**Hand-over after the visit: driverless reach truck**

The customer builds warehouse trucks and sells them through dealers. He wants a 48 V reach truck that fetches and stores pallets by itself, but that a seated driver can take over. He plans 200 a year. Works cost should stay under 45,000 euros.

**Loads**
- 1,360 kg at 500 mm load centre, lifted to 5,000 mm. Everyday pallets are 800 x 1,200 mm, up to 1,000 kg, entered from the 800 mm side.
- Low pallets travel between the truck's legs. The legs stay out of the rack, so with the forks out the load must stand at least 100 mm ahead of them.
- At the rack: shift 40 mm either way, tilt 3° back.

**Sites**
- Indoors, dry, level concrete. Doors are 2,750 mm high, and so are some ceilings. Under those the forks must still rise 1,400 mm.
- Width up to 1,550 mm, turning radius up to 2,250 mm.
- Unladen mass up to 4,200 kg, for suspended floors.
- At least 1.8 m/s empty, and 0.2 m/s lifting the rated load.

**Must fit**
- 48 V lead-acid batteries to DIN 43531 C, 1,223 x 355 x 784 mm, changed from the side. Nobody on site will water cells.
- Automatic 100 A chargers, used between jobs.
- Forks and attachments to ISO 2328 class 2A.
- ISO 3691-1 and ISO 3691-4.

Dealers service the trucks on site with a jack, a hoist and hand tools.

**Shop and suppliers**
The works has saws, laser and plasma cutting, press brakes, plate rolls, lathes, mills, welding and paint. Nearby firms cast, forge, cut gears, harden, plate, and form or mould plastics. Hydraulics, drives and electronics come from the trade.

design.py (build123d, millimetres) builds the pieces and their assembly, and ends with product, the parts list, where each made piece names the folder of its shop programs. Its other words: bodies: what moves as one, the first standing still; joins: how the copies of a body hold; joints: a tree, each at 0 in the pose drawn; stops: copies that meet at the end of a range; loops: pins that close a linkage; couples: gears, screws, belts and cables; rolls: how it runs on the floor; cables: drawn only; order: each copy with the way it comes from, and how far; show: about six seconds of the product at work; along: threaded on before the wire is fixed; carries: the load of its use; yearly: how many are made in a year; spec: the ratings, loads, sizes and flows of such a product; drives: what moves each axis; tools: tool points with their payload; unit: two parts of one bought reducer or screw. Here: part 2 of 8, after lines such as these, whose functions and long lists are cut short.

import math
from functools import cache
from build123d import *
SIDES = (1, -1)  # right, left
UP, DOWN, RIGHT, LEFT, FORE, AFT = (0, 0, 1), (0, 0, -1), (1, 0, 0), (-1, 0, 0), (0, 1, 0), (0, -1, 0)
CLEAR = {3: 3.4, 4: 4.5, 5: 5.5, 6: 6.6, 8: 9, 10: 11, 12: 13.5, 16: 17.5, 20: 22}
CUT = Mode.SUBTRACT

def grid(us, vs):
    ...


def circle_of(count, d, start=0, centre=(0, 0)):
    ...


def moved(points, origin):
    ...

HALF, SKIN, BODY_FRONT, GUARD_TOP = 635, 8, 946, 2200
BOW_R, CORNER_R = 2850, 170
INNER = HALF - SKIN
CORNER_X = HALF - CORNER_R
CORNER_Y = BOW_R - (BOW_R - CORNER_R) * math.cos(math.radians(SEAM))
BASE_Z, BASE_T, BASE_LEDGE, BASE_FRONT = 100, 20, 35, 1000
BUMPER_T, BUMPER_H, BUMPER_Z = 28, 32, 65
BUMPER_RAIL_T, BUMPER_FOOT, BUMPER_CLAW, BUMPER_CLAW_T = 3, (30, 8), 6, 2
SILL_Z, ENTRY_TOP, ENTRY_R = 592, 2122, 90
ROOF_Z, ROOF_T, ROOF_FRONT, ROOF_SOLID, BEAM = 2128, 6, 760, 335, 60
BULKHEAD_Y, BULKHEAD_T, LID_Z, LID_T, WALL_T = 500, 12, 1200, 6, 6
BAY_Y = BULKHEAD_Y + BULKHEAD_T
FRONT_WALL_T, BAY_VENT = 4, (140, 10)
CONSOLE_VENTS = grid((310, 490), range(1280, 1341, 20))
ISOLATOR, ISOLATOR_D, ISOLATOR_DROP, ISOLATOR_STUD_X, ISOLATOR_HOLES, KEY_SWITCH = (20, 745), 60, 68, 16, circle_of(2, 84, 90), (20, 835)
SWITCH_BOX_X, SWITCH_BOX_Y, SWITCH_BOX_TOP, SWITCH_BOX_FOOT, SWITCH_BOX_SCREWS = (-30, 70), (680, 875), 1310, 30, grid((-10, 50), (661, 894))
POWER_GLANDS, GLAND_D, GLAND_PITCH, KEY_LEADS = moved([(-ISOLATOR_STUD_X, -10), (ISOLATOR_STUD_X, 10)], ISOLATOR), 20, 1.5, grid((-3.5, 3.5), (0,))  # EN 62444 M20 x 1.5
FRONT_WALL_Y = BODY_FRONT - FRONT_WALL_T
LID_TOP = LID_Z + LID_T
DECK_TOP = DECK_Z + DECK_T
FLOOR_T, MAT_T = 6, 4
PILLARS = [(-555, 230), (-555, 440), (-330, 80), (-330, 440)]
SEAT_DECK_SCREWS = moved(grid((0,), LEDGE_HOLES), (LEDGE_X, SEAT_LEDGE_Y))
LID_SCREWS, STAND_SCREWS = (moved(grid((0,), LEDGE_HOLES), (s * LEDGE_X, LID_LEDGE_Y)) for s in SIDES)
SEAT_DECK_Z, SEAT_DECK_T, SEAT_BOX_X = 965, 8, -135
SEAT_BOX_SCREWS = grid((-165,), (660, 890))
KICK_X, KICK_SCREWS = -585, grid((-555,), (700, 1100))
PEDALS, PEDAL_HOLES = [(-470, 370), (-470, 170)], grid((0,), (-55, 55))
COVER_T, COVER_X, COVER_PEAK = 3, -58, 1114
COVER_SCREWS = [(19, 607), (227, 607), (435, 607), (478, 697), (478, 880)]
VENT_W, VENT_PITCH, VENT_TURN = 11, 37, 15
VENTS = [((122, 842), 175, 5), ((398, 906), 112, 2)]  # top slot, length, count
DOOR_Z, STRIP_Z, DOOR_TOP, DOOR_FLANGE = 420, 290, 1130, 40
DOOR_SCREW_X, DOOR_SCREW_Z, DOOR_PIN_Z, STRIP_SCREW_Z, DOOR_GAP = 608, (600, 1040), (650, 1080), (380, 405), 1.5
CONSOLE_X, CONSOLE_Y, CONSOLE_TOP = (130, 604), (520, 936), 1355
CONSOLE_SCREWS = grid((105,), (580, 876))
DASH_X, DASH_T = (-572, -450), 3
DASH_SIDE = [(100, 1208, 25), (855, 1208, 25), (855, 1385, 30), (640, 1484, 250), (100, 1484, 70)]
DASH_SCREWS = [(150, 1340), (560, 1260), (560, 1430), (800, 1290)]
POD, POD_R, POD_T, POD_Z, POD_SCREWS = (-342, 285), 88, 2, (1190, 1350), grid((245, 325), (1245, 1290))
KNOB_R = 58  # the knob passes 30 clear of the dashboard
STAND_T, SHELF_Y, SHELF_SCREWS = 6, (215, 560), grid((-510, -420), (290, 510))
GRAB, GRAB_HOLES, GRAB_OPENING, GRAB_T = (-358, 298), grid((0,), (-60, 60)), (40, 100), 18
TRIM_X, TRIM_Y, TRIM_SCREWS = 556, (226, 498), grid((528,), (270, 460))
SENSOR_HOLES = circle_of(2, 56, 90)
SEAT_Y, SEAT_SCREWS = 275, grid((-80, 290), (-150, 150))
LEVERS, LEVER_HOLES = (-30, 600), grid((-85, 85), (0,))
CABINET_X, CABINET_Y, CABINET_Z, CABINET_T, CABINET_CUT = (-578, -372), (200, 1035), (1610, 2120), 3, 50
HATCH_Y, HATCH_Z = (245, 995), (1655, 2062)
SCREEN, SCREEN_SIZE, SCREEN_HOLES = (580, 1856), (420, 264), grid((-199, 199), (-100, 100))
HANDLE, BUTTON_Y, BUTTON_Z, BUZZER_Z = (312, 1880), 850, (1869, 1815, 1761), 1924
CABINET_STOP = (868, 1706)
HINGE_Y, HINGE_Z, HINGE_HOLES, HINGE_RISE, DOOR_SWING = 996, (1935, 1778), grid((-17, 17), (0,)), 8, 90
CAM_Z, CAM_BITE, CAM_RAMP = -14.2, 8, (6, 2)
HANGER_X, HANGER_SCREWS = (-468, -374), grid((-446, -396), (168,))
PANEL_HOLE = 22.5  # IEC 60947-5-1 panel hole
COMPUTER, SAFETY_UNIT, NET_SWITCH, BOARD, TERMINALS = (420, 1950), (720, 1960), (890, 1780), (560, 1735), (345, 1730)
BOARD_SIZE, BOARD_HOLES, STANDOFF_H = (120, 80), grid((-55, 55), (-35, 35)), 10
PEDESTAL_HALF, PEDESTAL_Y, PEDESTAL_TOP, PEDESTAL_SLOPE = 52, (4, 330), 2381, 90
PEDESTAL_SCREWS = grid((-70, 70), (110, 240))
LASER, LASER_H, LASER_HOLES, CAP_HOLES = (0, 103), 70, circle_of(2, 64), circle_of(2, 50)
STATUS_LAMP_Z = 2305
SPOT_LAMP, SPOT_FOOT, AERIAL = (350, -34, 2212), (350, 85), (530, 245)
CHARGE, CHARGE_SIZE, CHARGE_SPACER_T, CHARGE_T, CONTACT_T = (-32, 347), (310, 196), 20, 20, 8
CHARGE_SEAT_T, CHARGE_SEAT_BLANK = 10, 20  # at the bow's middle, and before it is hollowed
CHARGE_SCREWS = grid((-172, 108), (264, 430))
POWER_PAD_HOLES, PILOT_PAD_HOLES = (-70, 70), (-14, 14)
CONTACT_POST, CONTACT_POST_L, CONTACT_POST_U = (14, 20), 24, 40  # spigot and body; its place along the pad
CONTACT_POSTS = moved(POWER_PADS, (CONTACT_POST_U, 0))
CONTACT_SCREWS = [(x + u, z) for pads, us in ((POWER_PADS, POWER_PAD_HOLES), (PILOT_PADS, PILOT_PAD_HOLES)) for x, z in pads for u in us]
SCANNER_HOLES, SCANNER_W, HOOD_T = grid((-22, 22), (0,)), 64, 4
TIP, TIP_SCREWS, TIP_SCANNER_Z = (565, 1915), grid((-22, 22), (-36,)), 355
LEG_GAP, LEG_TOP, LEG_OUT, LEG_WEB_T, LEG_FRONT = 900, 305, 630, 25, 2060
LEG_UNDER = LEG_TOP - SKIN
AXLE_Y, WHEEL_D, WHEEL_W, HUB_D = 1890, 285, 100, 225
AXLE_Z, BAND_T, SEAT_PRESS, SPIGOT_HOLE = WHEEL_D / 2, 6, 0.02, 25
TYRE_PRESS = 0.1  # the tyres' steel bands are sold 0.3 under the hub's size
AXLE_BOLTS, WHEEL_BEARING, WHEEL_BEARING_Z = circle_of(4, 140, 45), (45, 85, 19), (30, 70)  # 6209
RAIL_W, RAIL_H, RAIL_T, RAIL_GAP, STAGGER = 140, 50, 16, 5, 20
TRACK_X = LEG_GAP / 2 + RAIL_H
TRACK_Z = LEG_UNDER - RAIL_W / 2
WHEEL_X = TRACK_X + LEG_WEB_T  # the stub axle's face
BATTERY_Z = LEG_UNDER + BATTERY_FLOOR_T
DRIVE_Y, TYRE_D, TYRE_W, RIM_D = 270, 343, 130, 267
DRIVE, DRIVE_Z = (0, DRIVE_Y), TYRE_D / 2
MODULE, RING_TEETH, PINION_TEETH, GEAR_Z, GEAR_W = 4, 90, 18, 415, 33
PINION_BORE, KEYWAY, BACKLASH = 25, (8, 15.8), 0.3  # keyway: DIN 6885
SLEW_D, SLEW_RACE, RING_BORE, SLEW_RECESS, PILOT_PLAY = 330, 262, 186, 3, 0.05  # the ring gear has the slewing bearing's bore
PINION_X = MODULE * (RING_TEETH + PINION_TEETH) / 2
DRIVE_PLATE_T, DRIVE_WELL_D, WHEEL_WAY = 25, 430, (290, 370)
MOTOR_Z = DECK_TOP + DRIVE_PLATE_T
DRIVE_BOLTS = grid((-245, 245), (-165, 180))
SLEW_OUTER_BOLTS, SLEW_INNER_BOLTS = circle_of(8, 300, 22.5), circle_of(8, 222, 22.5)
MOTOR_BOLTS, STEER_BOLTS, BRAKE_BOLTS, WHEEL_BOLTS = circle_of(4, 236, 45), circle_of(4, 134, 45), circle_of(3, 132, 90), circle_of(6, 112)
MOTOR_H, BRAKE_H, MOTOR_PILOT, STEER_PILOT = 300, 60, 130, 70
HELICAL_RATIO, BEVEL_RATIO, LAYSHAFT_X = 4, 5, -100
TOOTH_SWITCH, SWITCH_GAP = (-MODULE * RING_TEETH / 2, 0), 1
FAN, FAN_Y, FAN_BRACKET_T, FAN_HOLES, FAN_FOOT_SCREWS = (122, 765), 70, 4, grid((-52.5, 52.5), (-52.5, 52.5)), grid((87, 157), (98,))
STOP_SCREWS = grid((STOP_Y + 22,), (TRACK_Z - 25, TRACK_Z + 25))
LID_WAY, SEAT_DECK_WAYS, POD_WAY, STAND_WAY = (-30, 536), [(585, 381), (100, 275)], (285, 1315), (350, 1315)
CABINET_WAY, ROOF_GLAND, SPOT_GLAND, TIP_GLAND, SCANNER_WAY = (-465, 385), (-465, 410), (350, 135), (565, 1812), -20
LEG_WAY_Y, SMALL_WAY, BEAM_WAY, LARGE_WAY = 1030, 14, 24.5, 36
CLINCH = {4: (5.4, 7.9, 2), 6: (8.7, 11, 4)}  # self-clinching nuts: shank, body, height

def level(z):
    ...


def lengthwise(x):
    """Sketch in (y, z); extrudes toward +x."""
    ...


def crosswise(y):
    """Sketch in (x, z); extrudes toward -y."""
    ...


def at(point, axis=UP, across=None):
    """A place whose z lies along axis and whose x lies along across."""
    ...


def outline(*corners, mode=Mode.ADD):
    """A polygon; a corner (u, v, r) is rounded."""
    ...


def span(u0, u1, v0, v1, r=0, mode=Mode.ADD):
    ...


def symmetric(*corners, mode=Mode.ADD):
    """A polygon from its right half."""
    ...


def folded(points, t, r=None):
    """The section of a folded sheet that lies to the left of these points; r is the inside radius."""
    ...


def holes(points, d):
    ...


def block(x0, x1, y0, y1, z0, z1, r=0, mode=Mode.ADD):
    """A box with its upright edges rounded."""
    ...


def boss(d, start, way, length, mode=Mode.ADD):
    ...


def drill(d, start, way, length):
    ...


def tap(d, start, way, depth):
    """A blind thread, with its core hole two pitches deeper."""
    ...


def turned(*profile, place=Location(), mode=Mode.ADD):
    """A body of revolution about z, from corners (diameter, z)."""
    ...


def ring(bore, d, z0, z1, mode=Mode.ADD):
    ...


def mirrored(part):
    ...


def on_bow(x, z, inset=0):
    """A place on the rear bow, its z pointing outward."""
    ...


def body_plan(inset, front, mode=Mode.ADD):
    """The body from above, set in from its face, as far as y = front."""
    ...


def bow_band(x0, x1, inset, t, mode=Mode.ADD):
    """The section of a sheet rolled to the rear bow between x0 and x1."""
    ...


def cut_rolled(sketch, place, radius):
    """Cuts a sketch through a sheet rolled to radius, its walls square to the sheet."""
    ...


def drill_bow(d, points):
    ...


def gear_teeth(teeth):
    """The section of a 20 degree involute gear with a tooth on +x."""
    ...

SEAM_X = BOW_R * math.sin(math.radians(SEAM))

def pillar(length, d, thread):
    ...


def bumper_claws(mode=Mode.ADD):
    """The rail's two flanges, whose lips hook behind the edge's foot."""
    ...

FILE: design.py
def make_bumper():
    with BuildPart() as edge:
        with BuildSketch(level(BUMPER_Z)):
            body_plan(-BASE_LEDGE - BUMPER_RAIL_T - BUMPER_T, BASE_FRONT)
            body_plan(-BASE_LEDGE - BUMPER_RAIL_T, BASE_FRONT + 1, CUT)
        extrude(amount=BUMPER_H)
        rim = [e for z in (0, -1) for e in edge.edges().group_by(Axis.Z)[z] if outside_rim(e)]
        fillet(rim, 12)
        bumper_claws(CUT)
    return edge.part


def outside_rim(edge):
    """Whether an edge of the bumper lies on its outer face."""
    p, out = edge.position_at(0.5), BASE_LEDGE + BUMPER_RAIL_T + BUMPER_T - 1
    return abs(p.X) > HALF + out or p.Y < -out or p.Y < CORNER_Y and abs(p.X) > CORNER_X and math.hypot(abs(p.X) - CORNER_X, p.Y - CORNER_Y) > CORNER_R + out


# ---------------------------------------------------------------- Legs and load wheels
def channel(length, width=RAIL_W, height=RAIL_H, wall=RAIL_T):
    """Along z, its back on x = 0 and its flanges toward -x."""
    with BuildPart() as rail:
        with BuildSketch():
            span(-height, 0, -width / 2, width / 2)
            span(-height, -wall, wall - width / 2, width / 2 - wall, mode=CUT)
        extrude(amount=length)
    return rail.part


def make_reach_track():
    with BuildPart() as track:
        add(channel(LEG_FRONT + 10 - BAY_Y))
        for y, z in STOP_SCREWS:
            drill(12, (0, z - TRACK_Z, y - BAY_Y), LEFT, RAIL_T)
    return track.part


def make_leg_web():
    with BuildPart() as web:
        with BuildSketch(lengthwise(-LEG_WEB_T / 2)):
            outline((BAY_Y, BASE_Z), (AXLE_Y - 170, BASE_Z), (AXLE_Y - 90, 55, 30), (AXLE_Y + 90, 55, 30), (LEG_FRONT, 150, 30), (LEG_FRONT, LEG_UNDER), (BAY_Y, LEG_UNDER))
            holes([(AXLE_Y, AXLE_Z)], SPIGOT_HOLE)
            holes(moved(AXLE_BOLTS, (AXLE_Y, AXLE_Z)), 12)
        extrude(amount=LEG_WEB_T)
    return web.part


def make_leg_skin():
    with BuildPart() as skin:
        with BuildSketch(lengthwise(-SKIN / 2)):
            span(BODY_FRONT, AXLE_Y - 52, BASE_Z, LEG_UNDER)
            holes([(AXLE_Y, AXLE_Z)], WHEEL_D + 16)
        extrude(amount=SKIN)
    return skin.part


def make_leg_bottom():
    with BuildPart() as plate:
        block(0, LEG_OUT - TRACK_X, BASE_FRONT, AXLE_Y - 172, BASE_Z - 12, BASE_Z)
        drill(SMALL_WAY, ((LEG_OUT - TRACK_X) / 2, LEG_WAY_Y, BASE_Z), DOWN, 12)
    return plate.part


def leg_top():
    """Rolled down over the wheel as its fender."""
    r = LEG_UNDER - AXLE_Z
    with BuildPart() as top:
        with BuildSketch(lengthwise(WHEEL_X + 3)):
            with Locations((AXLE_Y, AXLE_Z)):
                Circle(r + SKIN)
                Circle(r, mode=CUT)
                outline((0, 0), (300 * math.sin(math.radians(58)), 300 * math.cos(math.radians(58))), (0, 300), mode=Mode.INTERSECT)
        extrude(amount=LEG_OUT - WHEEL_X - 3)
        with BuildSketch(level(LEG_UNDER)):
            outline((LEG_GAP / 2, BODY_FRONT), (LEG_OUT, BODY_FRONT), (LEG_OUT, AXLE_Y), (WHEEL_X + 3, AXLE_Y), (WHEEL_X + 3, AXLE_Y - 20), (LEG_GAP / 2, AXLE_Y - 20))
            holes(moved(TIP_SCREWS, TIP), 8)
            holes([TIP_GLAND], SMALL_WAY)
        extrude(amount=SKIN)
    return top.part


def make_right_leg_top():
    return leg_top()


def make_left_leg_top():
    return mirrored(leg_top())


def make_stub_axle():
    bore, _, width = WHEEL_BEARING
    end = WHEEL_BEARING_Z[1] + width - 0.5
    with BuildPart() as axle:
        turned((0, -22), (23, -22), (SPIGOT_HOLE - 0.1, -21), (SPIGOT_HOLE - 0.1, 0), (168, 0), (170, 1), (170, 11), (168, 12), (54, 12), (54, WHEEL_BEARING_Z[0]), (bore, WHEEL_BEARING_Z[0]), (bore, end - 1), (bore - 2, end), (0, end))
        tap(12, (0, 0, end), DOWN, 26)
        for u, v in AXLE_BOLTS:
            drill(CLEAR[12], (u, v, 0), UP, 12)
    return axle.part


def make_wheel_hub():
    seat, width = WHEEL_BEARING[1] - SEAT_PRESS, WHEEL_BEARING[2]
    z0, z1, (a, b) = 5, 5 + WHEEL_W, WHEEL_BEARING_Z
    with BuildPart() as hub:
        turned((seat + 2, a), (186, a), (200, z0), (HUB_D - 2, z0), (HUB_D, z0 + 1), (HUB_D, z1 - 1), (HUB_D - 2, z1), (200, z1), (186, b + width),
               (seat + 2, b + width), (seat, b + width - 1), (seat, b), (76, b), (76, a + width), (seat, a + width), (seat, a + 1))
    return hub.part


def tyre(d, bore, width):
    with BuildPart() as tread:
        turned((bore + 2 * BAND_T, 0), (d, 4, 7), (d, width - 4, 7), (bore + 2 * BAND_T, width))
    return tread.part


def tyre_band(bore, width):
    """The steel band that the tread is bonded to."""
    with BuildPart() as band:
        ring(bore - TYRE_PRESS, bore + 2 * BAND_T, 0, width)
    return band.part


def make_load_tyre():
    return tyre(WHEEL_D, HUB_D, WHEEL_W)


def make_wheel_spacer():
    with BuildPart() as tube:
        ring(45.5, 54, 0, WHEEL_BEARING_Z[1] - WHEEL_BEARING_Z[0] - WHEEL_BEARING[2])
    return tube.part


def make_wheel_washer():
    with BuildPart() as washer:
        turned((CLEAR[12], 0), (54, 0), (54, 5), (52, 6), (CLEAR[12], 6))
    return washer.part


def bearing_ring(size, outer):  # balls and cage left out
    bore, d, width = size
    middle = (bore + d) / 2
    with BuildPart() as race:
        ring(middle + 0.1, d, 0, width) if outer else ring(bore, middle - 0.1, 0, width)
    return race.part


# ---------------------------------------------------------------- Covers and the driver's place
def make_motor_cover():
    middle = (COVER_X + SEAM_X) / 2
    with BuildSketch(Plane((-middle, 0, 0))) as openings:
        outline((COVER_X - 9, SEAT_DECK_Z - 12), (COVER_X + 12, SEAT_DECK_Z), (365, SEAT_DECK_Z, 170), (SEAM_X + 9, COVER_PEAK + 10), (SEAM_X + 9, COVER_PEAK + 40), (COVER_X - 9, COVER_PEAK + 40))
        for (x, z), length, count in VENTS:
            with Locations(*[(x, z - k * VENT_PITCH) for k in range(count)]):
                SlotOverall(length, VENT_W, rotation=VENT_TURN)
    with BuildPart() as cover:
        with BuildSketch(level(SILL_Z + 2)):
            bow_band(COVER_X, SEAM_X - 2, 0, COVER_T)
        extrude(amount=COVER_PEAK + 20 - SILL_Z)
        cut_rolled(openings.sketch, on_bow(middle, 0), BOW_R)
        drill_bow(CLEAR[6], COVER_SCREWS)
    return cover.part


def side_panel(z0, z1, screws, pins=()):
    """A folded panel whose face lies on x = 0, centred on y = 0. Its front flange takes the nuts; slots in the rear one slide onto pins."""
    half = (FRONT_WALL_Y - BAY_Y - DOOR_GAP) / 2
    with BuildPart() as panel:
        with BuildSketch(level(z0)):
            folded([(-DOOR_FLANGE, -half), (0, -half), (0, half), (-DOOR_FLANGE, half)], COVER_T)
        extrude(amount=z1 - z0)
        for z in screws:
            drill(CLINCH[6][0], (DOOR_SCREW_X - HALF, -half, z), FORE, 2 * half)
        for z in pins:
            with BuildSketch(crosswise(half)):
                with Locations((-DOOR_FLANGE, z)):
                    SlotCenterToCenter(2 * (DOOR_FLANGE + DOOR_SCREW_X - HALF), CLEAR[6] + 0.4)
            extrude(amount=2 * half, mode=CUT)
        if z0 < BATTERY_Z:
            for y in (-half, half - 10):
                block(-DOOR_FLANGE, 0, y, y + 10, z0, BATTERY_Z + 2, mode=CUT)
    return panel.part


def make_battery_door():
    return side_panel(DOOR_Z + 1, DOOR_TOP - 2, DOOR_SCREW_Z, DOOR_PIN_Z)


def make_battery_strip():
    return side_panel(STRIP_Z + 2, DOOR_Z - 1, STRIP_SCREW_Z)


def make_battery_lid():
    with BuildPart() as lid:
        with BuildSketch(level(LID_Z)):
            span(1 - INNER, INNER - 1, BULKHEAD_Y, BODY_FRONT, 6)
            holes(LID_SCREWS + STAND_SCREWS, CLEAR[8])
            holes([*CONSOLE_SCREWS, *moved(LEVER_HOLES, LEVERS), *SWITCH_BOX_SCREWS], 6)
            holes([*POWER_GLANDS, KEY_SWITCH], GLAND_D)
            span(CONSOLE_X[0] + 130, CONSOLE_X[1] - 60, BAY_Y + 20, 760, 20, CUT)  # hand hole over the battery plug
            holes([LID_WAY], SMALL_WAY)
        extrude(amount=LID_T)
    return lid.part


def make_console():
    (x0, x1), (y0, y1) = CONSOLE_X, CONSOLE_Y
    with BuildPart() as hood:
        with BuildSketch(crosswise(y1)):
            folded([(x1, LID_TOP), (x1, CONSOLE_TOP), (x0 + 70, CONSOLE_TOP), (x0, CONSOLE_TOP - 70), (x0, LID_TOP + COVER_T), (x0 - 45, LID_TOP + COVER_T)], COVER_T, 6)
        extrude(amount=y1 - y0)
        for x, y in CONSOLE_SCREWS:
            drill(CLEAR[6], (x, y, LID_TOP), UP, COVER_T)
    return hood.part


def make_console_end():
    x0, x1, top = CONSOLE_X[0] + COVER_T, CONSOLE_X[1] - COVER_T, CONSOLE_TOP - COVER_T
    slant = 70 - COVER_T * (2 - math.sqrt(2))
    with BuildPart() as end:
        with BuildSketch(crosswise(COVER_T)):
            outline((x0, LID_TOP), (x1, LID_TOP), (x1, top, 6), (x0 + slant, top, 6), (x0, top - slant, 6))
        extrude(amount=COVER_T)
    return end.part


def make_console_vent():
    """The front end lets out the gas from the hand hole; what falls through its slots lands on the closed part of the lid."""
    with BuildPart() as end:
        add(make_console_end())
        with BuildSketch(crosswise(COVER_T)):
            with Locations(CONSOLE_VENTS):
                SlotOverall(*BAY_VENT)
        extrude(amount=COVER_T, mode=CUT)
    return end.part


def make_switch_box():
    """Holds the isolator and the key switch above the lid, outside the battery's gas space; it is aired on the side away from the bay's vents."""
    (x0, x1), (y0, y1), top, foot = SWITCH_BOX_X, SWITCH_BOX_Y, SWITCH_BOX_TOP, LID_TOP + COVER_T
    with BuildPart() as hood:
        with BuildSketch(lengthwise(x0)):
            folded([(y1 + SWITCH_BOX_FOOT, foot), (y1, foot), (y1, top), (y0, top), (y0, foot), (y0 - SWITCH_BOX_FOOT, foot)], COVER_T)
        extrude(amount=x1 - x0)
        with BuildSketch(level(top)):
            for points, d in (([ISOLATOR], ISOLATOR_D + 2), (moved(ISOLATOR_HOLES, ISOLATOR), CLINCH[6][0]), ([KEY_SWITCH], PANEL_HOLE), (SWITCH_BOX_SCREWS, CLEAR[6])):
                with Locations(points):
                    Circle(d / 2)
        extrude(amount=LID_TOP - top, mode=CUT)
        with BuildSketch(crosswise(y0)):
            with Locations(grid(((x0 + x1) / 2,), range(top - 42, top - 21, 10))):
                SlotOverall(60, 4)
        extrude(amount=-COVER_T, mode=CUT)
    return hood.part


def make_switch_box_side():
    y0, y1, top = SWITCH_BOX_Y[0] + COVER_T, SWITCH_BOX_Y[1] - COVER_T, SWITCH_BOX_TOP - COVER_T
    with BuildPart() as side:
        with BuildSketch(lengthwise(0)):
            outline((y0, LID_TOP), (y1, LID_TOP), (y1, top, COVER_T), (y0, top, COVER_T))
        extrude(amount=COVER_T)
    return side.part


def cable_gland(leads, d):
    """Its collar seals on z = 0, and its insert round each lead."""
    with BuildPart() as gland:
        turned((0, -LID_T), (GLAND_D, -LID_T), (GLAND_D, 24, 2), (0, 24))
        for z0, z1 in ((0, 5), (9, 20)):
            with BuildSketch(level(z0)):
                RegularPolygon(12, 6, major_radius=False)
            extrude(amount=z1 - z0)
        for x, y in leads:
            drill(d, (x, y, -LID_T), UP, 24 + LID_T)
    return gland.part


def floor_plan(inset):
    body_plan(SKIN + inset, BULKHEAD_Y - inset)
    outline((-HALF, 0), (COVER_X - 12, 0), (SEAT_BOX_X - 6, 80), (SEAT_BOX_X - 6, BULKHEAD_Y), (-HALF, BULKHEAD_Y), mode=Mode.INTERSECT)
    span(-HALF, KICK_X - 4, 150, BULKHEAD_Y + 1, mode=CUT)  # cable shaft behind the kick panel


def make_floor_plate():
    with BuildPart() as floor:
        with BuildSketch(level(SILL_Z - FLOOR_T)):
            floor_plan(2)
            holes(PILLARS, CLEAR[8])
            holes([p for pedal in PEDALS for p in moved(PEDAL_HOLES, pedal)], 6)
            holes(PEDALS, SMALL_WAY)
        extrude(amount=FLOOR_T)
    return floor.part


def make_floor_mat():
    with BuildPart() as mat:
        with BuildSketch(level(SILL_Z)):
            floor_plan(4)
            span(-HALF, -360, 95, BULKHEAD_Y, mode=CUT)
            span(-HALF, -480, 0, BULKHEAD_Y, mode=CUT)
            holes(PILLARS[2:], 22)
        extrude(amount=MAT_T)
    return mat.part


def make_kick_panel():
    with BuildPart() as panel:
        with BuildSketch(level(SILL_Z + 1)):
            folded([(-497, 60), (KICK_X + COVER_T, 140), (KICK_X + COVER_T, BULKHEAD_Y - COVER_T), (KICK_X + 50, BULKHEAD_Y - COVER_T)], COVER_T)
        extrude(amount=LID_Z - SILL_Z - 1)
        for x, z in KICK_SCREWS:
            drill(CLEAR[6], (x, BULKHEAD_Y, z), AFT, COVER_T)
    return panel.part


def make_seat_wall():
    with BuildPart() as wall:
        with BuildSketch(level(SILL_Z + MAT_T + 1)):
            folded([(COVER_X - 2, 14), (SEAT_BOX_X + 4, 90), (SEAT_BOX_X + 4, BULKHEAD_Y), (SEAT_BOX_X - 50, BULKHEAD_Y)], 4)
        extrude(amount=SEAT_DECK_Z - SEAT_DECK_T - SILL_Z - MAT_T - 1)
        for x, z in SEAT_BOX_SCREWS:
            drill(CLEAR[8], (x, BULKHEAD_Y, z), AFT, 4)
    return wall.part


def make_seat_deck():
    with BuildPart() as deck:
        with BuildSketch(level(SEAT_DECK_Z - SEAT_DECK_T)):
            body_plan(SKIN + 1, BULKHEAD_Y - 1)
            outline((HALF, 0), (COVER_X - 2, 0), (SEAT_BOX_X - 4, 84), (SEAT_BOX_X - 4, BULKHEAD_Y), (HALF, BULKHEAD_Y), mode=Mode.INTERSECT)
            holes(SEAT_DECK_SCREWS, CLEAR[8])
            holes(moved(SEAT_SCREWS, (0, SEAT_Y)), CLEAR[8])
            holes(TRIM_SCREWS, 6)
            holes(SEAT_DECK_WAYS, SMALL_WAY)
        extrude(amount=SEAT_DECK_T)
    return deck.part


def make_side_trim():
    with BuildPart() as trim:
        with BuildSketch(crosswise(TRIM_Y[1])):
            folded([(TRIM_X - 45, SEAT_DECK_Z), (TRIM_X, SEAT_DECK_Z), (TRIM_X, CONSOLE_TOP - COVER_T), (INNER - 4, CONSOLE_TOP - COVER_T)], COVER_T, 6)
        extrude(amount=TRIM_Y[1] - TRIM_Y[0])
        for x, y in TRIM_SCREWS:
            drill(CLEAR[6], (x, y, SEAT_DECK_Z), UP, COVER_T)
    return trim.part


def make_seat():
    """Faces -x; its origin lies on the deck."""
    with BuildPart() as seat:
        for y in (-150, 150):
            block(-120, 330, y - 30, y + 30, 0, 22, 8)
        for x, width, top, bolster in ((-160, 310, 72, 4), (-132, 336, 106, 8), (-80, 352, 122, 12), (20, 358, 124, 16), (170, 358, 122, 18), (330, 350, 122, 18)):
            with BuildSketch(lengthwise(x)):
                cushion(width, 20, top, bolster)
        loft()
        for z, width, front, back, bolster in ((40, 364, 305, 410, 10), (190, 380, 312, 425, 20), (330, 374, 340, 450, 18), (425, 346, 370, 464, 12), (474, 290, 402, 458, 4)):
            with BuildSketch(Plane((0, 0, z), x_dir=FORE, z_dir=UP)):
                cushion(width, -back, -front, bolster)
        loft()
        for x, y in SEAT_SCREWS:
            drill(8, (x, y, 0), UP, 16)
    return seat.part


def cushion(width, back, front, bolster):
    """A cushion's section, hollow between its bolsters."""
    half = width / 2
    rim = [(half, back), (half + 3, (back + front) / 2), (half - 28, front + bolster), (half - 95, front + bolster / 4), (0, front)]
    top = Edge.make_spline([Vector(*p) for p in rim + [(-u, v) for u, v in reversed(rim[:-1])]])
    add(Face(Wire([top, Edge.make_line((-half, back), (half, back))])))


def dash_body(inset, past=0):
    """The dashboard's outer form, set in by inset; it draws off its tool along +x."""
    x0, x1 = DASH_X[0] + 1, DASH_X[1]
    with BuildSketch() as side:
        outline(*DASH_SIDE)
    with BuildPart() as form:
        for x, draft in ((x0 - past, -past * 0.06), (x1 - inset, (x1 - inset - x0) * 0.06)):
            with BuildSketch(lengthwise(x)):
                add(side.sketch)
                offset(amount=-(inset + draft + 0.5))
        loft(ruled=True)
        fillet(form.faces().sort_by(Axis.X)[-1].edges(), 14 - inset)
    return form.part


def make_dashboard():
    outer, room = dash_body(0), dash_body(DASH_T, 1)
    with BuildPart() as dash:
        add(outer)
        add(room, mode=CUT)
        for points, d in ((DASH_SCREWS, CLEAR[6]), (POD_SCREWS, CLEAR[6]), ([POD_WAY], SMALL_WAY)):
            for y, z in points:
                drill(d, (DASH_X[1], y, z), LEFT, 6)
    return dash.part


def make_dash_pillar():
    return pillar(DASH_X[1] - DASH_X[0] - DASH_T, 16, 6)


def make_pod_spacer():
    """Carries the pod on the steel stand, so that the dashboard bears no load."""
    with BuildPart() as tube:
        ring(10, 16, 0, DASH_X[1] - DASH_X[0] - DASH_T)
    return tube.part


def pod_plan(inset, gap=0):
    """Two sides that close in by 5 degrees each, and the nose between them."""
    (x, y), taper, r = POD, math.radians(5), POD_R - inset
    tip = x + r / math.sin(taper)
    back = DASH_X[1] + gap
    half = (tip - back) * math.tan(taper)
    return [(back, y - half), (tip, y, r), (back, y + half)]


def make_pod_wall():
    with BuildPart() as wall:
        with BuildSketch(level(POD_Z[0])):
            folded([p[:2] for p in pod_plan(0, 0.5)], POD_T, POD_R - POD_T)
        extrude(amount=POD_Z[1] - POD_Z[0])
    return wall.part


def make_pod_top():
    with BuildPart() as top:
        with BuildSketch(level(POD_Z[1] - COVER_T)):
            outline(*pod_plan(POD_T))
            holes([POD], 30.5)
            holes(moved(SENSOR_HOLES, POD), CLEAR[5])
        extrude(amount=COVER_T)
    return top.part


def make_pod_back():
    with BuildPart() as back:
        with BuildSketch(lengthwise(DASH_X[1])):
            span(POD[1] - 80, POD[1] + 80, POD_Z[0] + 30, POD_Z[1] - COVER_T)
            holes(POD_SCREWS, 6)
            holes([POD_WAY], SMALL_WAY)
        extrude(amount=WALL_T)
    return back.part


def make_steering_sensor():
    with BuildPart() as case:
        ring(16.1, 76, -55, 0)
        ring(16.1, 30, 0, 12)
        for u, v in SENSOR_HOLES:
            drill(5, (u, v, 0), DOWN, 12)
    return case.part


def make_steering_wheel():
    with BuildPart() as wheel:
        turned((0, -55), (16, -55), (16, 12.5), (44, 12.5), (64, 32), (128, 40), (128, 33), (164, 33, 9), (164, 55, 9), (128, 55, 6), (128, 47), (50, 42), (0, 44))
        for u, v in circle_of(3, 92, 105):
            drill(32, (u, v, 20), UP, 40)
        turned((0, 44), (11, 44), (11, 60), (38, 68, 6), (34, 92, 8), (0, 94), place=Rot(0, 0, 45) * Pos(KNOB_R, 0))
    return wheel.part

def make_cabinet_stand():
    """Backs the dashboard and carries the cabinet on its shelf."""
    x, top = DASH_X[0], CABINET_Z[0]
    with BuildPart() as stand:
        with BuildSketch(crosswise(DASH_SIDE[1][0])):
            folded([(x - 52, LID_TOP), (x, LID_TOP), (x, top - STAND_T), (CABINET_X[1] + 25, top - STAND_T)], STAND_T, 8)
        extrude(amount=DASH_SIDE[1][0] - DASH_SIDE[0][0])
        with BuildSketch(lengthwise(x - 60)):
            foot = LID_TOP + 22
            outline((DASH_SIDE[0][0], foot, 10), (BAY_Y + 10, foot, 6), (BAY_Y + 10, LID_Z), (DASH_SIDE[1][0], LID_Z), *DASH_SIDE[2:3], (SHELF_Y[1] + 80, DASH_SIDE[3][1], 60), (SHELF_Y[1], DASH_SIDE[3][1], 10),
                    (SHELF_Y[1], top + 5), (SHELF_Y[0], top + 5), (SHELF_Y[0], DASH_SIDE[4][1], 10), DASH_SIDE[4])
            span(SHELF_Y[0] + 60, SHELF_Y[1] - 110, 1497, 1570, 8, CUT)
            holes([STAND_WAY], LARGE_WAY)
            holes(POD_SCREWS, CLEAR[6])
        extrude(amount=300, mode=Mode.INTERSECT)
        for u, v in STAND_SCREWS:
            drill(CLEAR[8], (u, v, LID_TOP), UP, STAND_T)
        for u, v in SHELF_SCREWS:
            drill(6, (u, v, top), DOWN, STAND_T)
        for u, v in moved(GRAB_HOLES, GRAB):
            drill(CLEAR[6], (u, v, top), DOWN, STAND_T)
        drill(LARGE_WAY, (*CABINET_WAY, top), DOWN, STAND_T)
    return stand.part


def make_grab_bar():
    """Its feet lie under the shelf, and its bow stands out flat toward the seat."""
    edge, (gap, length), t = CABINET_X[1] + 25 - GRAB[0], GRAB_OPENING, GRAB_T
    with BuildPart() as bar:
        with BuildSketch():
            span(-40, edge + gap + t, -length / 2 - 20, length / 2 + 20, 22)
            span(-40, edge + gap, -length / 2, length / 2, 8, CUT)
            span(-50, -10, -length, length, mode=CUT)
        extrude(amount=-t)
        fillet([e for z in (0, -1) for e in bar.edges().group_by(Axis.Z)[z] if e.center().X > -9], 4)
        for x, y in GRAB_HOLES:
            drill(6, (x, y, 0), DOWN, 12)
    return bar.part


def make_pedal():
    with BuildPart() as pedal:
        block(-50, 60, -66, 66, 0, 4, 8)
        with BuildSketch(crosswise(42)):
            outline((-50, 4), (60, 4), (60, 14, 4), (-64, 42, 5), (-68, 30), (-50, 24))
        extrude(amount=84)
        for u, v in PEDAL_HOLES:
            drill(CLEAR[6], (u, v, 0), UP, 4)
    return pedal.part


def make_lever_unit():
    with BuildPart() as unit:
        block(-97, 97, -40, 40, 0, 4, 8)
        block(-72, 72, -40, 40, 4, 40, 12)
        for x in (-51, -17, 17, 51):
            turned((0, 40), (24, 40), (9, 56), (9, 72), (20, 78), (20, 96, 6), (0, 96), place=Pos(x, 0))
        for u, v in LEVER_HOLES:
            drill(CLEAR[6], (u, v, 0), UP, 4)
    return unit.part


def panel_device(panel_t, *head):
    """Goes through a 22.5 panel hole; its nut draws it onto the panel's face at z = 0."""
    with BuildPart() as device:
        turned((0, -panel_t - 28), (22, -panel_t - 28), (22, 0), *head)
    return device.part


def make_stop_button():
    return panel_device(SKIN, (32, 0), (32, 14), (22, 16), (22, 22), (42, 22), (42, 34, 7), (0, 38))


def make_push_button():
    return panel_device(SKIN, (30, 0), (30, 9, 2), (22, 9), (22, 13, 2), (0, 13))


def make_key_switch():
    with BuildPart() as switch:
        add(panel_device(SKIN, (30, 0), (30, 9, 2), (20, 9), (20, 16), (0, 16)))
        block(-11, 11, -1.5, 1.5, 16, 40)
    return switch.part


def make_isolator():
    """Its flange lies on z = 0; a quarter turn of the handle cuts the battery off."""
    with BuildPart() as switch:
        turned((0, 12 - ISOLATOR_DROP), (ISOLATOR_D, 12 - ISOLATOR_DROP), (ISOLATOR_D, 0), (68, 0), (68, 14, 4), (30, 14), (30, 30), (0, 30))
        block(-12, 12, -52, 52, 0, 4, 8)
        block(-40, 40, -9, 9, 30, 52, 8)
        for s in SIDES:
            boss(18, (s * ISOLATOR_STUD_X, 0, -ISOLATOR_DROP), UP, 12)
        for x, y in ISOLATOR_HOLES:
            drill(CLEAR[6], (x, y, 0), UP, 4)
    return switch.part


def make_panel_nut():
    with BuildPart() as nut:
        with BuildSketch():
            RegularPolygon(16, 6)
            Circle(11, mode=CUT)
        extrude(amount=6)
    return nut.part


# ---------------------------------------------------------------- Control cabinet
def cabinet_side(inset, r):
    (y0, y1), (z0, z1) = CABINET_Y, CABINET_Z
    cut = CABINET_CUT + inset * (math.sqrt(2) - 1)
    return [(y1 - inset, z0), (y1 - inset, z1 - cut, r), (y1 - cut, z1 - inset, r), (y0 + cut, z1 - inset, r), (y0 + inset, z1 - cut, r), (y0 + inset, z0)]


def make_cabinet_wrap():
    (x0, x1), y = CABINET_X, CABINET_Y[0]
    with BuildPart() as wrap:
        with BuildSketch(lengthwise(x0)):
            folded([p[:2] for p in cabinet_side(0, 0)], CABINET_T, 6)
        extrude(amount=x1 - x0)
        for u, v in [(-482, 1714), *circle_of(8, 40, 0, (-482, 1714)), *circle_of(12, 72, 15, (-482, 1714))]:
            drill(9, (u, y, v), FORE, CABINET_T)
        drill(LARGE_WAY, (*ROOF_GLAND, CABINET_Z[1]), DOWN, CABINET_T)
    return wrap.part


def make_cabinet_back():
    with BuildPart() as back:
        with BuildSketch(lengthwise(CABINET_X[0])):
            outline(*cabinet_side(CABINET_T, 6))
            holes(RACK_STUDS, 6)
            holes(moved(BOARD_HOLES, BOARD), 4.2)
        extrude(amount=CABINET_T)
    return back.part


def make_cabinet_front():
    with BuildPart() as front:
        with BuildSketch(lengthwise(CABINET_X[1] - CABINET_T)):
            outline(*cabinet_side(CABINET_T, 6))
            span(HATCH_Y[0] + 15, HATCH_Y[1] - 32, HATCH_Z[0] + 15, HATCH_Z[1] - 15, 10, CUT)
            holes([(HINGE_Y + HINGE_HOLES[1][0], z) for z in HINGE_Z], CLINCH[6][0])
            for z in HINGE_Z:  # room for the door's nuts
                span(HATCH_Y[1] - 45, HATCH_Y[1], z - 10, z + 10, 4, CUT)
        extrude(amount=CABINET_T)
    return front.part


def make_cabinet_floor():
    with BuildPart() as floor:
        with BuildSketch(level(CABINET_Z[0])):
            span(CABINET_X[0] + CABINET_T, CABINET_X[1] - CABINET_T, CABINET_Y[0] + CABINET_T, CABINET_Y[1] - CABINET_T)
            holes(SHELF_SCREWS, CLEAR[6])
            holes([CABINET_WAY], LARGE_WAY)
        extrude(amount=CABINET_T)
    return floor.part


def make_cabinet_hanger():
    y = CABINET_Y[0]
    with BuildPart() as hanger:
        with BuildSketch(lengthwise(HANGER_X[0])):
            folded([(y, 1960), (y, ROOF_Z), (y - 50, ROOF_Z)], WALL_T, 8)
        extrude(amount=HANGER_X[1] - HANGER_X[0])
        for u, v in HANGER_SCREWS:
            drill(CLEAR[6], (u, v, ROOF_Z), DOWN, WALL_T)
    return hanger.part


def make_cabinet_door():
    with BuildPart() as door:
        with BuildSketch(lengthwise(CABINET_X[1])):
            span(*HATCH_Y, *HATCH_Z, 10)
            with Locations(SCREEN):
                RectangleRounded(SCREEN_SIZE[0] - 43, SCREEN_SIZE[1] - 43, 3, mode=CUT)
            holes(moved(SCREEN_HOLES, SCREEN), CLINCH[4][0])
            holes([HANDLE, CABINET_STOP, *grid((BUTTON_Y,), (*BUTTON_Z, BUZZER_Z))], PANEL_HOLE)
            holes([(HINGE_Y + HINGE_HOLES[0][0], z) for z in HINGE_Z], CLINCH[6][0])
        extrude(amount=CABINET_T)
    return door.part


def make_screen_bezel():
    w, h = SCREEN_SIZE
    with BuildPart() as bezel:
        block(-w / 2, w / 2, -h / 2, h / 2, 0, 10, 8)
        block(22 - w / 2, w / 2 - 22, 22 - h / 2, h / 2 - 22, -45, 0, 3)
        block(36 - w / 2, w / 2 - 36, 30 - h / 2, h / 2 - 30, 7, 10, mode=CUT)
        for u, v in SCREEN_HOLES:
            drill(CLEAR[4], (u, v, 0), UP, 10)
            drill(8, (u, v, 5), UP, 5)
    return bezel.part


def make_screen_glass():
    w, h = SCREEN_SIZE
    with BuildPart() as glass:
        block(37.5 - w / 2, w / 2 - 37.5, 31.5 - h / 2, h / 2 - 31.5, 7, 9)
    return glass.part


def make_door_handle():
    with BuildPart() as case:
        boss(22, (0, 0, 0), DOWN, 14)
        block(-16, 16, -72, 72, 0, 10, 12)
        drill(18, (0, -50, 9), UP, 1)
        drill(10.1, (0, 0, 10), DOWN, 24)
    return case.part


def make_door_lever():
    with BuildPart() as lever:
        block(-9, 9, -28, 62, 10.2, 16, 6)
        boss(10, (0, 0, 10.2), DOWN, 10.2 - CAM_Z)
        block(-3.5, 3.5, -3.5, 3.5, CAM_Z - 2.8, CAM_Z)
        drill(5, (0, 0, CAM_Z - 2.8), UP, 12)
    return lever.part


def make_door_cam():
    """Cranked up to catch behind the cabinet's front; a ramp on each edge draws the door home."""
    reach = HANDLE[0] - HATCH_Y[0] - 15 + CAM_BITE
    with BuildPart() as cam:
        with BuildSketch(crosswise(10)):
            folded([(12, CAM_Z), (-26, CAM_Z), (-38, -2 * CABINET_T), (-reach, -2 * CABINET_T)], 3)
        extrude(amount=20)
        block(-3.55, 3.55, -3.55, 3.55, CAM_Z - 3, CAM_Z, mode=CUT)
        with BuildSketch(lengthwise(-reach)):
            for s in SIDES:
                outline((s * 10, -2 * CABINET_T), (s * (10 - CAM_RAMP[0]), -2 * CABINET_T), (s * 10, -2 * CABINET_T - CAM_RAMP[1]))
        extrude(amount=2 * CAM_BITE, mode=CUT)
    return cam.part


def make_door_hinge():
    """The fixed half, with the pin and a stop at 90 degrees."""
    with BuildPart() as hinge:
        block(0, 29, -47, 47, -CABINET_T, 6, 3)
        for s in SIDES:
            boss(14, (0, s * 20.2, HINGE_RISE), (0, s, 0), 26.8)
            block(6 - HINGE_RISE, 4, *sorted((s * 20.2, s * 47)), HINGE_RISE, 20)
        drill(14.6, (0, -20.2, HINGE_RISE), FORE, 40.4)
        boss(6, (0, -21, HINGE_RISE), FORE, 42)
        drill(CLEAR[6], (*HINGE_HOLES[1], 6), DOWN, 9)
    return hinge.part


def make_hinge_leaf():
    with BuildPart() as leaf:
        block(-29, -0.5, -47, 47, 0, 6, 3)
        for s in SIDES:
            drill(14.6, (0, s * 20, HINGE_RISE), (0, s, 0), 27)
        boss(14, (0, -20, HINGE_RISE), FORE, 40)
        drill(6.1, (0, -20, HINGE_RISE), FORE, 40)
        drill(CLEAR[6], (*HINGE_HOLES[0], 6), DOWN, 6)
    return leaf.part


def ears(length):
    """The two fixing holes of a cased unit."""
    return grid((-length / 2 - 11, length / 2 + 11), (0,))


def cased_unit(length, width, height, fins=0):
    """An electronic unit with an ear at each end and a keyed socket on its -y face."""
    with BuildPart() as unit:
        block(-length / 2 - 20, length / 2 + 20, -14, 14, 0, 4, 5)
        block(-length / 2, length / 2, -width / 2, width / 2, 0, height, 5)
        for k in range(fins):
            x = (k - (fins - 1) / 2) * (length - 30) / (fins - 1)
            block(x - 3, x + 3, -width / 2, width / 2, height - 10, height, mode=CUT)
        block(-length / 4, length / 4, -width / 2 - 10, -width / 2, 8, 26)
        for u, v in ears(length):
            drill(CLEAR[6], (u, v, 0), UP, 4)
    return unit.part


RACK_STUDS = moved(ears(230), COMPUTER) + moved(ears(160), SAFETY_UNIT) + moved(ears(80), NET_SWITCH) + moved(ears(100), TERMINALS)


def make_interface_board():
    with BuildPart() as board:
        with BuildSketch():
            Rectangle(*BOARD_SIZE)
            holes(BOARD_HOLES, 3.2)
        extrude(amount=1.6)
    return board.part


def make_standoff():
    with BuildPart() as standoff:
        ring(3, 4.2, 0, STANDOFF_H)
    return standoff.part


# ---------------------------------------------------------------- Roof fittings, scanners, charging plate
def pedestal_side(inset, r):
    (y0, y1), foot = PEDESTAL_Y, GUARD_TOP + WALL_T
    slope = PEDESTAL_SLOPE + inset * (math.sqrt(2) - 1)
    return [(y1 - inset, foot), (y1 - inset, PEDESTAL_TOP - slope, r), (y1 - slope, PEDESTAL_TOP - inset, r), (y0 + inset, PEDESTAL_TOP - inset, r), (y0 + inset, foot)]


def make_pedestal_wrap():
    with BuildPart() as wrap:
        with BuildSketch(lengthwise(-PEDESTAL_HALF)):
            folded([p[:2] for p in pedestal_side(0, 0)], COVER_T)
        extrude(amount=2 * PEDESTAL_HALF)
        drill(PANEL_HOLE, (0, PEDESTAL_Y[0], STATUS_LAMP_Z), FORE, COVER_T)
        drill(26, (*LASER, PEDESTAL_TOP), DOWN, COVER_T)
        for x, y in moved(LASER_HOLES, LASER):
            drill(CLEAR[5], (x, y, PEDESTAL_TOP), DOWN, COVER_T)
    return wrap.part


def make_pedestal_side():
    with BuildPart() as side:
        with BuildSketch(lengthwise(-COVER_T / 2)):
            outline(*pedestal_side(COVER_T, COVER_T))
        extrude(amount=COVER_T)
    return side.part


def make_pedestal_foot():
    with BuildPart() as foot:
        with BuildSketch(level(GUARD_TOP)):
            symmetric((PEDESTAL_HALF, PEDESTAL_Y[0]), (PEDESTAL_HALF + 32, 80, 10), (PEDESTAL_HALF + 32, PEDESTAL_Y[1], 10))
            holes(PEDESTAL_SCREWS, CLEAR[6])
            span(14 - PEDESTAL_HALF, PEDESTAL_HALF - 14, 55, 280, 20, CUT)
        extrude(amount=WALL_T)
    return foot.part


def make_navigation_laser():
    with BuildPart() as laser:
        turned((0, 0), (94, 0), (94, 26, 3), (84, 28), (76, LASER_H - 8), (84, LASER_H - 8), (84, LASER_H), (0, LASER_H))
        for u, v in LASER_HOLES:
            drill(5, (u, v, 0), UP, 12)
        for u, v in CAP_HOLES:
            drill(4, (u, v, LASER_H), DOWN, 9)
    return laser.part


def make_laser_cap():
    with BuildPart() as cap:
        turned((0, 0), (116, 0), (116, 3), (100, 6), (0, 6))
        for u, v in CAP_HOLES:
            drill(CLEAR[4], (u, v, 0), UP, 6)
    return cap.part


def make_status_lamp():
    with BuildPart() as lamp:
        turned((0, -24), (22, -24), (22, 0), (0, 0))
        block(-20, 20, -44, 44, 0, 12, 8)
    return lamp.part


def spot_place():
    return at(SPOT_LAMP, (0, -0.45, -0.9))


def make_spot_lamp():
    x, y = SPOT_FOOT
    with BuildPart() as lamp:
        turned((0, -44), (64, -44, 28), (100, 0, 30), (100, 22), (88, 22), (88, 16), (0, 16), place=spot_place())
        block(x - 16, x + 16, SPOT_LAMP[1] + 40, y + 16, GUARD_TOP, GUARD_TOP + 4, 4)
        block(x - 16, x + 16, SPOT_LAMP[1] + 40, SPOT_LAMP[1] + 66, GUARD_TOP, GUARD_TOP + 30, 4)
        drill(CLEAR[6], (x, y, GUARD_TOP), UP, 4)
    return lamp.part


def make_spot_lens():
    with BuildPart() as lens:
        turned((0, 16), (88, 16), (88, 22), (50, 30, 40), (0, 31), place=spot_place())
    return lens.part


def make_aerial():
    with BuildPart() as puck:
        turned((0, -14), (16, -14), (16, 0), (120, 0), (104, 62, 45), (0, 62))
    return puck.part


def make_scanner():
    """Its back lies on z = 0; y is up."""
    half = SCANNER_W / 2
    with BuildPart() as scanner:
        with BuildSketch(crosswise(22)):
            outline((-half, 0), (half, 0), (half, SCANNER_W, 14), (-half, SCANNER_W, 14))
        extrude(amount=56)
        turned((0, 22), (52, 22), (44, 66, 5), (0, 66), place=at((0, 0, half + 2), FORE))
        for u, v in SCANNER_HOLES:
            drill(CLEAR[4], (u, v, 0), UP, SCANNER_W)
            drill(9, (u, v, 20), UP, SCANNER_W)
    return scanner.part


def scanner_hood(drop, hole):
    """Back plate and roof over a scanner; the scanner's back lies on z = 0."""
    with BuildPart() as hood:
        with BuildSketch(lengthwise(-42)):
            folded([(74, 82), (74, 0), (-drop, 0)], HOOD_T)
        extrude(amount=84)
        for u, v in SCANNER_HOLES:
            drill(hole, (u, v, 0), DOWN, HOOD_T)
        drill(SMALL_WAY, (0, SCANNER_WAY, 0), DOWN, HOOD_T)
    return hood.part


def make_rear_hood():
    return scanner_hood(38, CLEAR[4])


def make_tip_hood():
    return scanner_hood(TIP_SCANNER_Z - LEG_TOP - HOOD_T, 4)


def make_tip_tray():
    with BuildPart() as tray:
        with BuildSketch(crosswise(160)):
            folded([(-58, 82), (-58, 0), (58, 0), (58, 82)], HOOD_T)
        extrude(amount=218)
        with BuildSketch(lengthwise(-60)):
            outline((-58, -1), (160, -1), (160, 60, 10), (110, 60), (95, 74), (-10, 74), (-20, 82), (-58, 82, 10))
            holes([(130, 34)], PANEL_HOLE)
        extrude(amount=120, mode=Mode.INTERSECT)
        for u, v in TIP_SCREWS:
            drill(CLEAR[8], (u, v, 0), UP, HOOD_T)
    return tray.part


def charge_plate(t):
    with BuildSketch(crosswise(0)) as face:
        with Locations(CHARGE):
            RectangleRounded(*CHARGE_SIZE, 8)
        holes(CHARGE_SCREWS, CLEAR[8])
    extrude(face.sketch, t, dir=AFT)


def charge_frame(t):
    with BuildPart() as frame:
        charge_plate(t)
        with BuildSketch(crosswise(0)):
            with Locations(CHARGE):
                RectangleRounded(CHARGE_SIZE[0] - 70, CHARGE_SIZE[1] - 54, 15)
        extrude(amount=t, mode=CUT)
    return frame.part


def make_charging_spacer():
    return charge_frame(CHARGE_SPACER_T)


def make_charging_seat():
    """Its face lies on y = -CHARGE_SEAT_BLANK; its back is hollowed to the apron's bow."""
    with BuildPart() as seat:
        add(charge_frame(CHARGE_SEAT_BLANK))
        drill(2 * BOW_R, (0, BOW_R + CHARGE_SEAT_T - CHARGE_SEAT_BLANK, 0), UP, SILL_Z)
    return seat.part


def make_charging_plate():
    with BuildPart() as plate:
        charge_plate(CHARGE_T)
        for x, z in CONTACT_SCREWS:
            drill(CLEAR[6], (x, 0, z), AFT, CHARGE_T)
        for x, z in CONTACT_POSTS:
            drill(CONTACT_POST[1] + 1, (x, 0, z), AFT, CHARGE_T)
    return plate.part


def contact(length, width, screws):
    with BuildPart() as pad:
        with BuildSketch():
            Rectangle(length, width)
            holes(grid(screws, (0,)), 6)
        extrude(amount=CONTACT_T)
    return pad.part


def make_power_contact():
    with BuildPart() as pad:
        add(contact(200, 35, POWER_PAD_HOLES))
        drill(CONTACT_POST[0], (CONTACT_POST_U, 0, 0), UP, CONTACT_T)
    return pad.part


def make_contact_post():
    """Brazed into its pad, it takes the current through the plate; the cable's lug is screwed to its end, copper on copper."""
    spigot, d = CONTACT_POST[0] - 0.1, CONTACT_POST[1]
    with BuildPart() as post:
        turned((0, -CONTACT_T), (spigot, -CONTACT_T), (spigot, 0), (d, 0), (d, CONTACT_POST_L - 0.5), (d - 1, CONTACT_POST_L), (0, CONTACT_POST_L))
        tap(8, (0, 0, CONTACT_POST_L), DOWN, 18)
    return post.part


def make_pilot_contact():
    return contact(52, 18, PILOT_PAD_HOLES)


# ---------------------------------------------------------------- Drive unit, about the steering axis
def make_drive_plate():
    with BuildPart() as plate:
        with BuildSketch(level(DECK_TOP)):
            span(-290, 290, -208, 222, 30)
            holes([(0, 0)], MOTOR_PILOT)
            holes([(PINION_X, 0)], STEER_PILOT)
            holes(DRIVE_BOLTS, CLEAR[16])
            holes(SLEW_OUTER_BOLTS, CLEAR[10])
            holes(MOTOR_BOLTS, 10)
            holes(moved(STEER_BOLTS, (PINION_X, 0)), 8)
            holes(moved(FAN_FOOT_SCREWS, (0, -DRIVE_Y)), 6)
            holes([TOOTH_SWITCH], 12)
        extrude(amount=DRIVE_PLATE_T)
        ring(SLEW_RACE - 4, SLEW_D, DECK_TOP, DECK_TOP + SLEW_RECESS, CUT)  # centres the slewing bearing on the motor's pilot
    return plate.part


def make_slewing_outer_ring():
    low, top, d = GEAR_Z + GEAR_W + 5, DECK_TOP + SLEW_RECESS, SLEW_D - PILOT_PLAY
    with BuildPart() as race:
        turned((SLEW_RACE, low), (d, low), (d, top - 0.5), (d - 1, top), (SLEW_RACE, top), (SLEW_RACE, low + 25), (SLEW_RACE + 12, low + 18), (SLEW_RACE, low + 11))
        for x, y in SLEW_OUTER_BOLTS:
            drill(10, (x, y, top), DOWN, 26)
    return race.part


def make_slewing_inner_ring():
    low, top, d = GEAR_Z + GEAR_W, DECK_TOP - 5, SLEW_RACE - 0.2
    with BuildPart() as race:
        turned((RING_BORE, low), (d, low), (d, low + 16.1), (d + 11.8, low + 23), (d, low + 29.9), (d, top), (RING_BORE, top))
        for x, y in SLEW_INNER_BOLTS:
            drill(CLEAR[10], (x, y, low), UP, 40)
            drill(18, (x, y, top), DOWN, 12)
    return race.part


def make_ring_gear():
    with BuildPart() as gear:
        with BuildSketch(level(GEAR_Z)):
            gear_teeth(RING_TEETH)
            holes([(0, 0)], RING_BORE)
            holes(SLEW_INNER_BOLTS, CLEAR[10])
        extrude(amount=GEAR_W)
    return gear.part


def make_steering_pinion():
    with BuildPart() as gear:
        with BuildSketch(level(GEAR_Z)):
            gear_teeth(PINION_TEETH)
            holes([(0, 0)], PINION_BORE)
            span(0, KEYWAY[1], -KEYWAY[0] / 2, KEYWAY[0] / 2, mode=CUT)
        extrude(amount=GEAR_W)
    return gear.part


def make_end_washer():
    with BuildPart() as washer:
        ring(CLEAR[8], 40, 0, 5)
    return washer.part


def make_steering_motor():
    with BuildPart() as case:
        block(-58, 58, -58, 58, 0, 12, 10)
        turned((0, -20), (STEER_PILOT - 2, -20), (STEER_PILOT - 0.05, -19), (STEER_PILOT - 0.05, 12), (112, 12), (112, 100), (104, 100), (104, 112), (116, 112), (116, 250, 6), (70, 250), (70, 280, 8), (0, 280))
        for z in (124, 138, 218, 232):
            ring(106, 120, z, z + 6, CUT)
        block(-20, 20, 50, 76, 170, 210, 4)
        drill(40.1, (0, 0, -20), UP, 80)
        for x, y in STEER_BOLTS:
            drill(CLEAR[8], (x, y, 0), UP, 12)
    return case.part


def make_steering_shaft():
    end, shoulder = GEAR_Z + 0.5 - MOTOR_Z, GEAR_Z + GEAR_W - MOTOR_Z
    with BuildPart() as shaft:
        turned((0, end), (23, end), (24.98, end + 1), (24.98, shoulder), (40, shoulder), (40, 59.9), (0, 59.9))
        block(8, 15.5, -3.99, 3.99, end + 3, shoulder - 3)
        drill(8, (0, 0, end), UP, 22)
    return shaft.part


def make_gearbox_housing():
    """Its spigot centres both the ring gear and the slewing bearing."""
    wheel, spigot, top = at((0, 0, DRIVE_Z), RIGHT), RING_BORE - PILOT_PLAY, GEAR_Z + GEAR_W + 6
    with BuildPart() as housing:
        turned((0, 385), (250, 385), (250, GEAR_Z), (spigot, GEAR_Z), (spigot, top - 1), (spigot - 2, top), (160, top), (160, GEAR_Z + 15), (0, GEAR_Z + 15))
        with BuildSketch(level(350)):
            outline((45, -50, 40), (45, 50, 40), (LAYSHAFT_X, 105, 90), (-190, 60, 60), (-190, -60, 60), (LAYSHAFT_X, -105, 90))
        extrude(amount=36)
        block(-160, -70, -75, 75, DRIVE_Z, 351, 25)
        turned((0, -165), (140, -165, 10), (220, -150, 10), (220, -70, 10), (0, -70), place=wheel)
        turned((0, -156), (70.1, -156), (70.1, -142), (196, -142), (196, -80), (70.1, -80), (70.1, -69), (0, -69), place=wheel, mode=CUT)
        drill(30.1, (LAYSHAFT_X, 0, 276), UP, 118)
        drill(40, (LAYSHAFT_X, 0, 240), UP, 36)
        drill(164, (LAYSHAFT_X, 0, 358), UP, 22)
        drill(56.1, (0, 0, 358), UP, 80)
        drill(72.1, (0, 0, 394.9), UP, 17.2)
        for x, y in SLEW_INNER_BOLTS:
            drill(10, (x, y, GEAR_Z), DOWN, 24)
    return housing.part


def make_gearbox_input():
    with BuildPart() as pinion:
        turned((0, 358.1), (39.8, 358.1), (39.8, 381), (56, 381), (56, 395), (72, 395), (72, 412), (56, 412), (56, 429), (0, 429))
        drill(30, (0, 0, 429), DOWN, 36)
        block(0, 18.3, -4, 4, 393, 429, mode=CUT)
    return pinion.part


def make_gearbox_layshaft():
    with BuildPart() as shaft:
        turned((0, 245), (36, 245), (36, 275.9), (30, 275.9), (30, 358.1), (159.8, 358.1), (159.8, 379), (30, 379), (30, 393), (0, 393))
    return shaft.part


def make_gearbox_output():
    with BuildPart() as hub:
        turned((0, -155.9), (70, -155.9), (70, -141.9), (190, -141.9), (190, -118.2), (70, -118.2), (70, -66), (140, -66), (140, -20), (79.95, -20), (79.95, -3), (78, -2), (0, -2))
        for x, y in WHEEL_BOLTS:
            drill(12, (x, y, -20), DOWN, 28)
    return hub.part


def make_drive_rim():
    half = TYRE_W / 2
    with BuildPart() as rim:
        turned((82, -20), (225, -20), (240, -half), (RIM_D - 2, -half), (RIM_D, 1 - half), (RIM_D, half - 1), (RIM_D - 2, half), (240, half), (225, 0), (80, 0), (80, -19))
        for x, y in WHEEL_BOLTS:
            drill(CLEAR[12], (x, y, 0), DOWN, 20)
    return rim.part


def make_drive_tyre():
    return tyre(TYRE_D, RIM_D, TYRE_W)
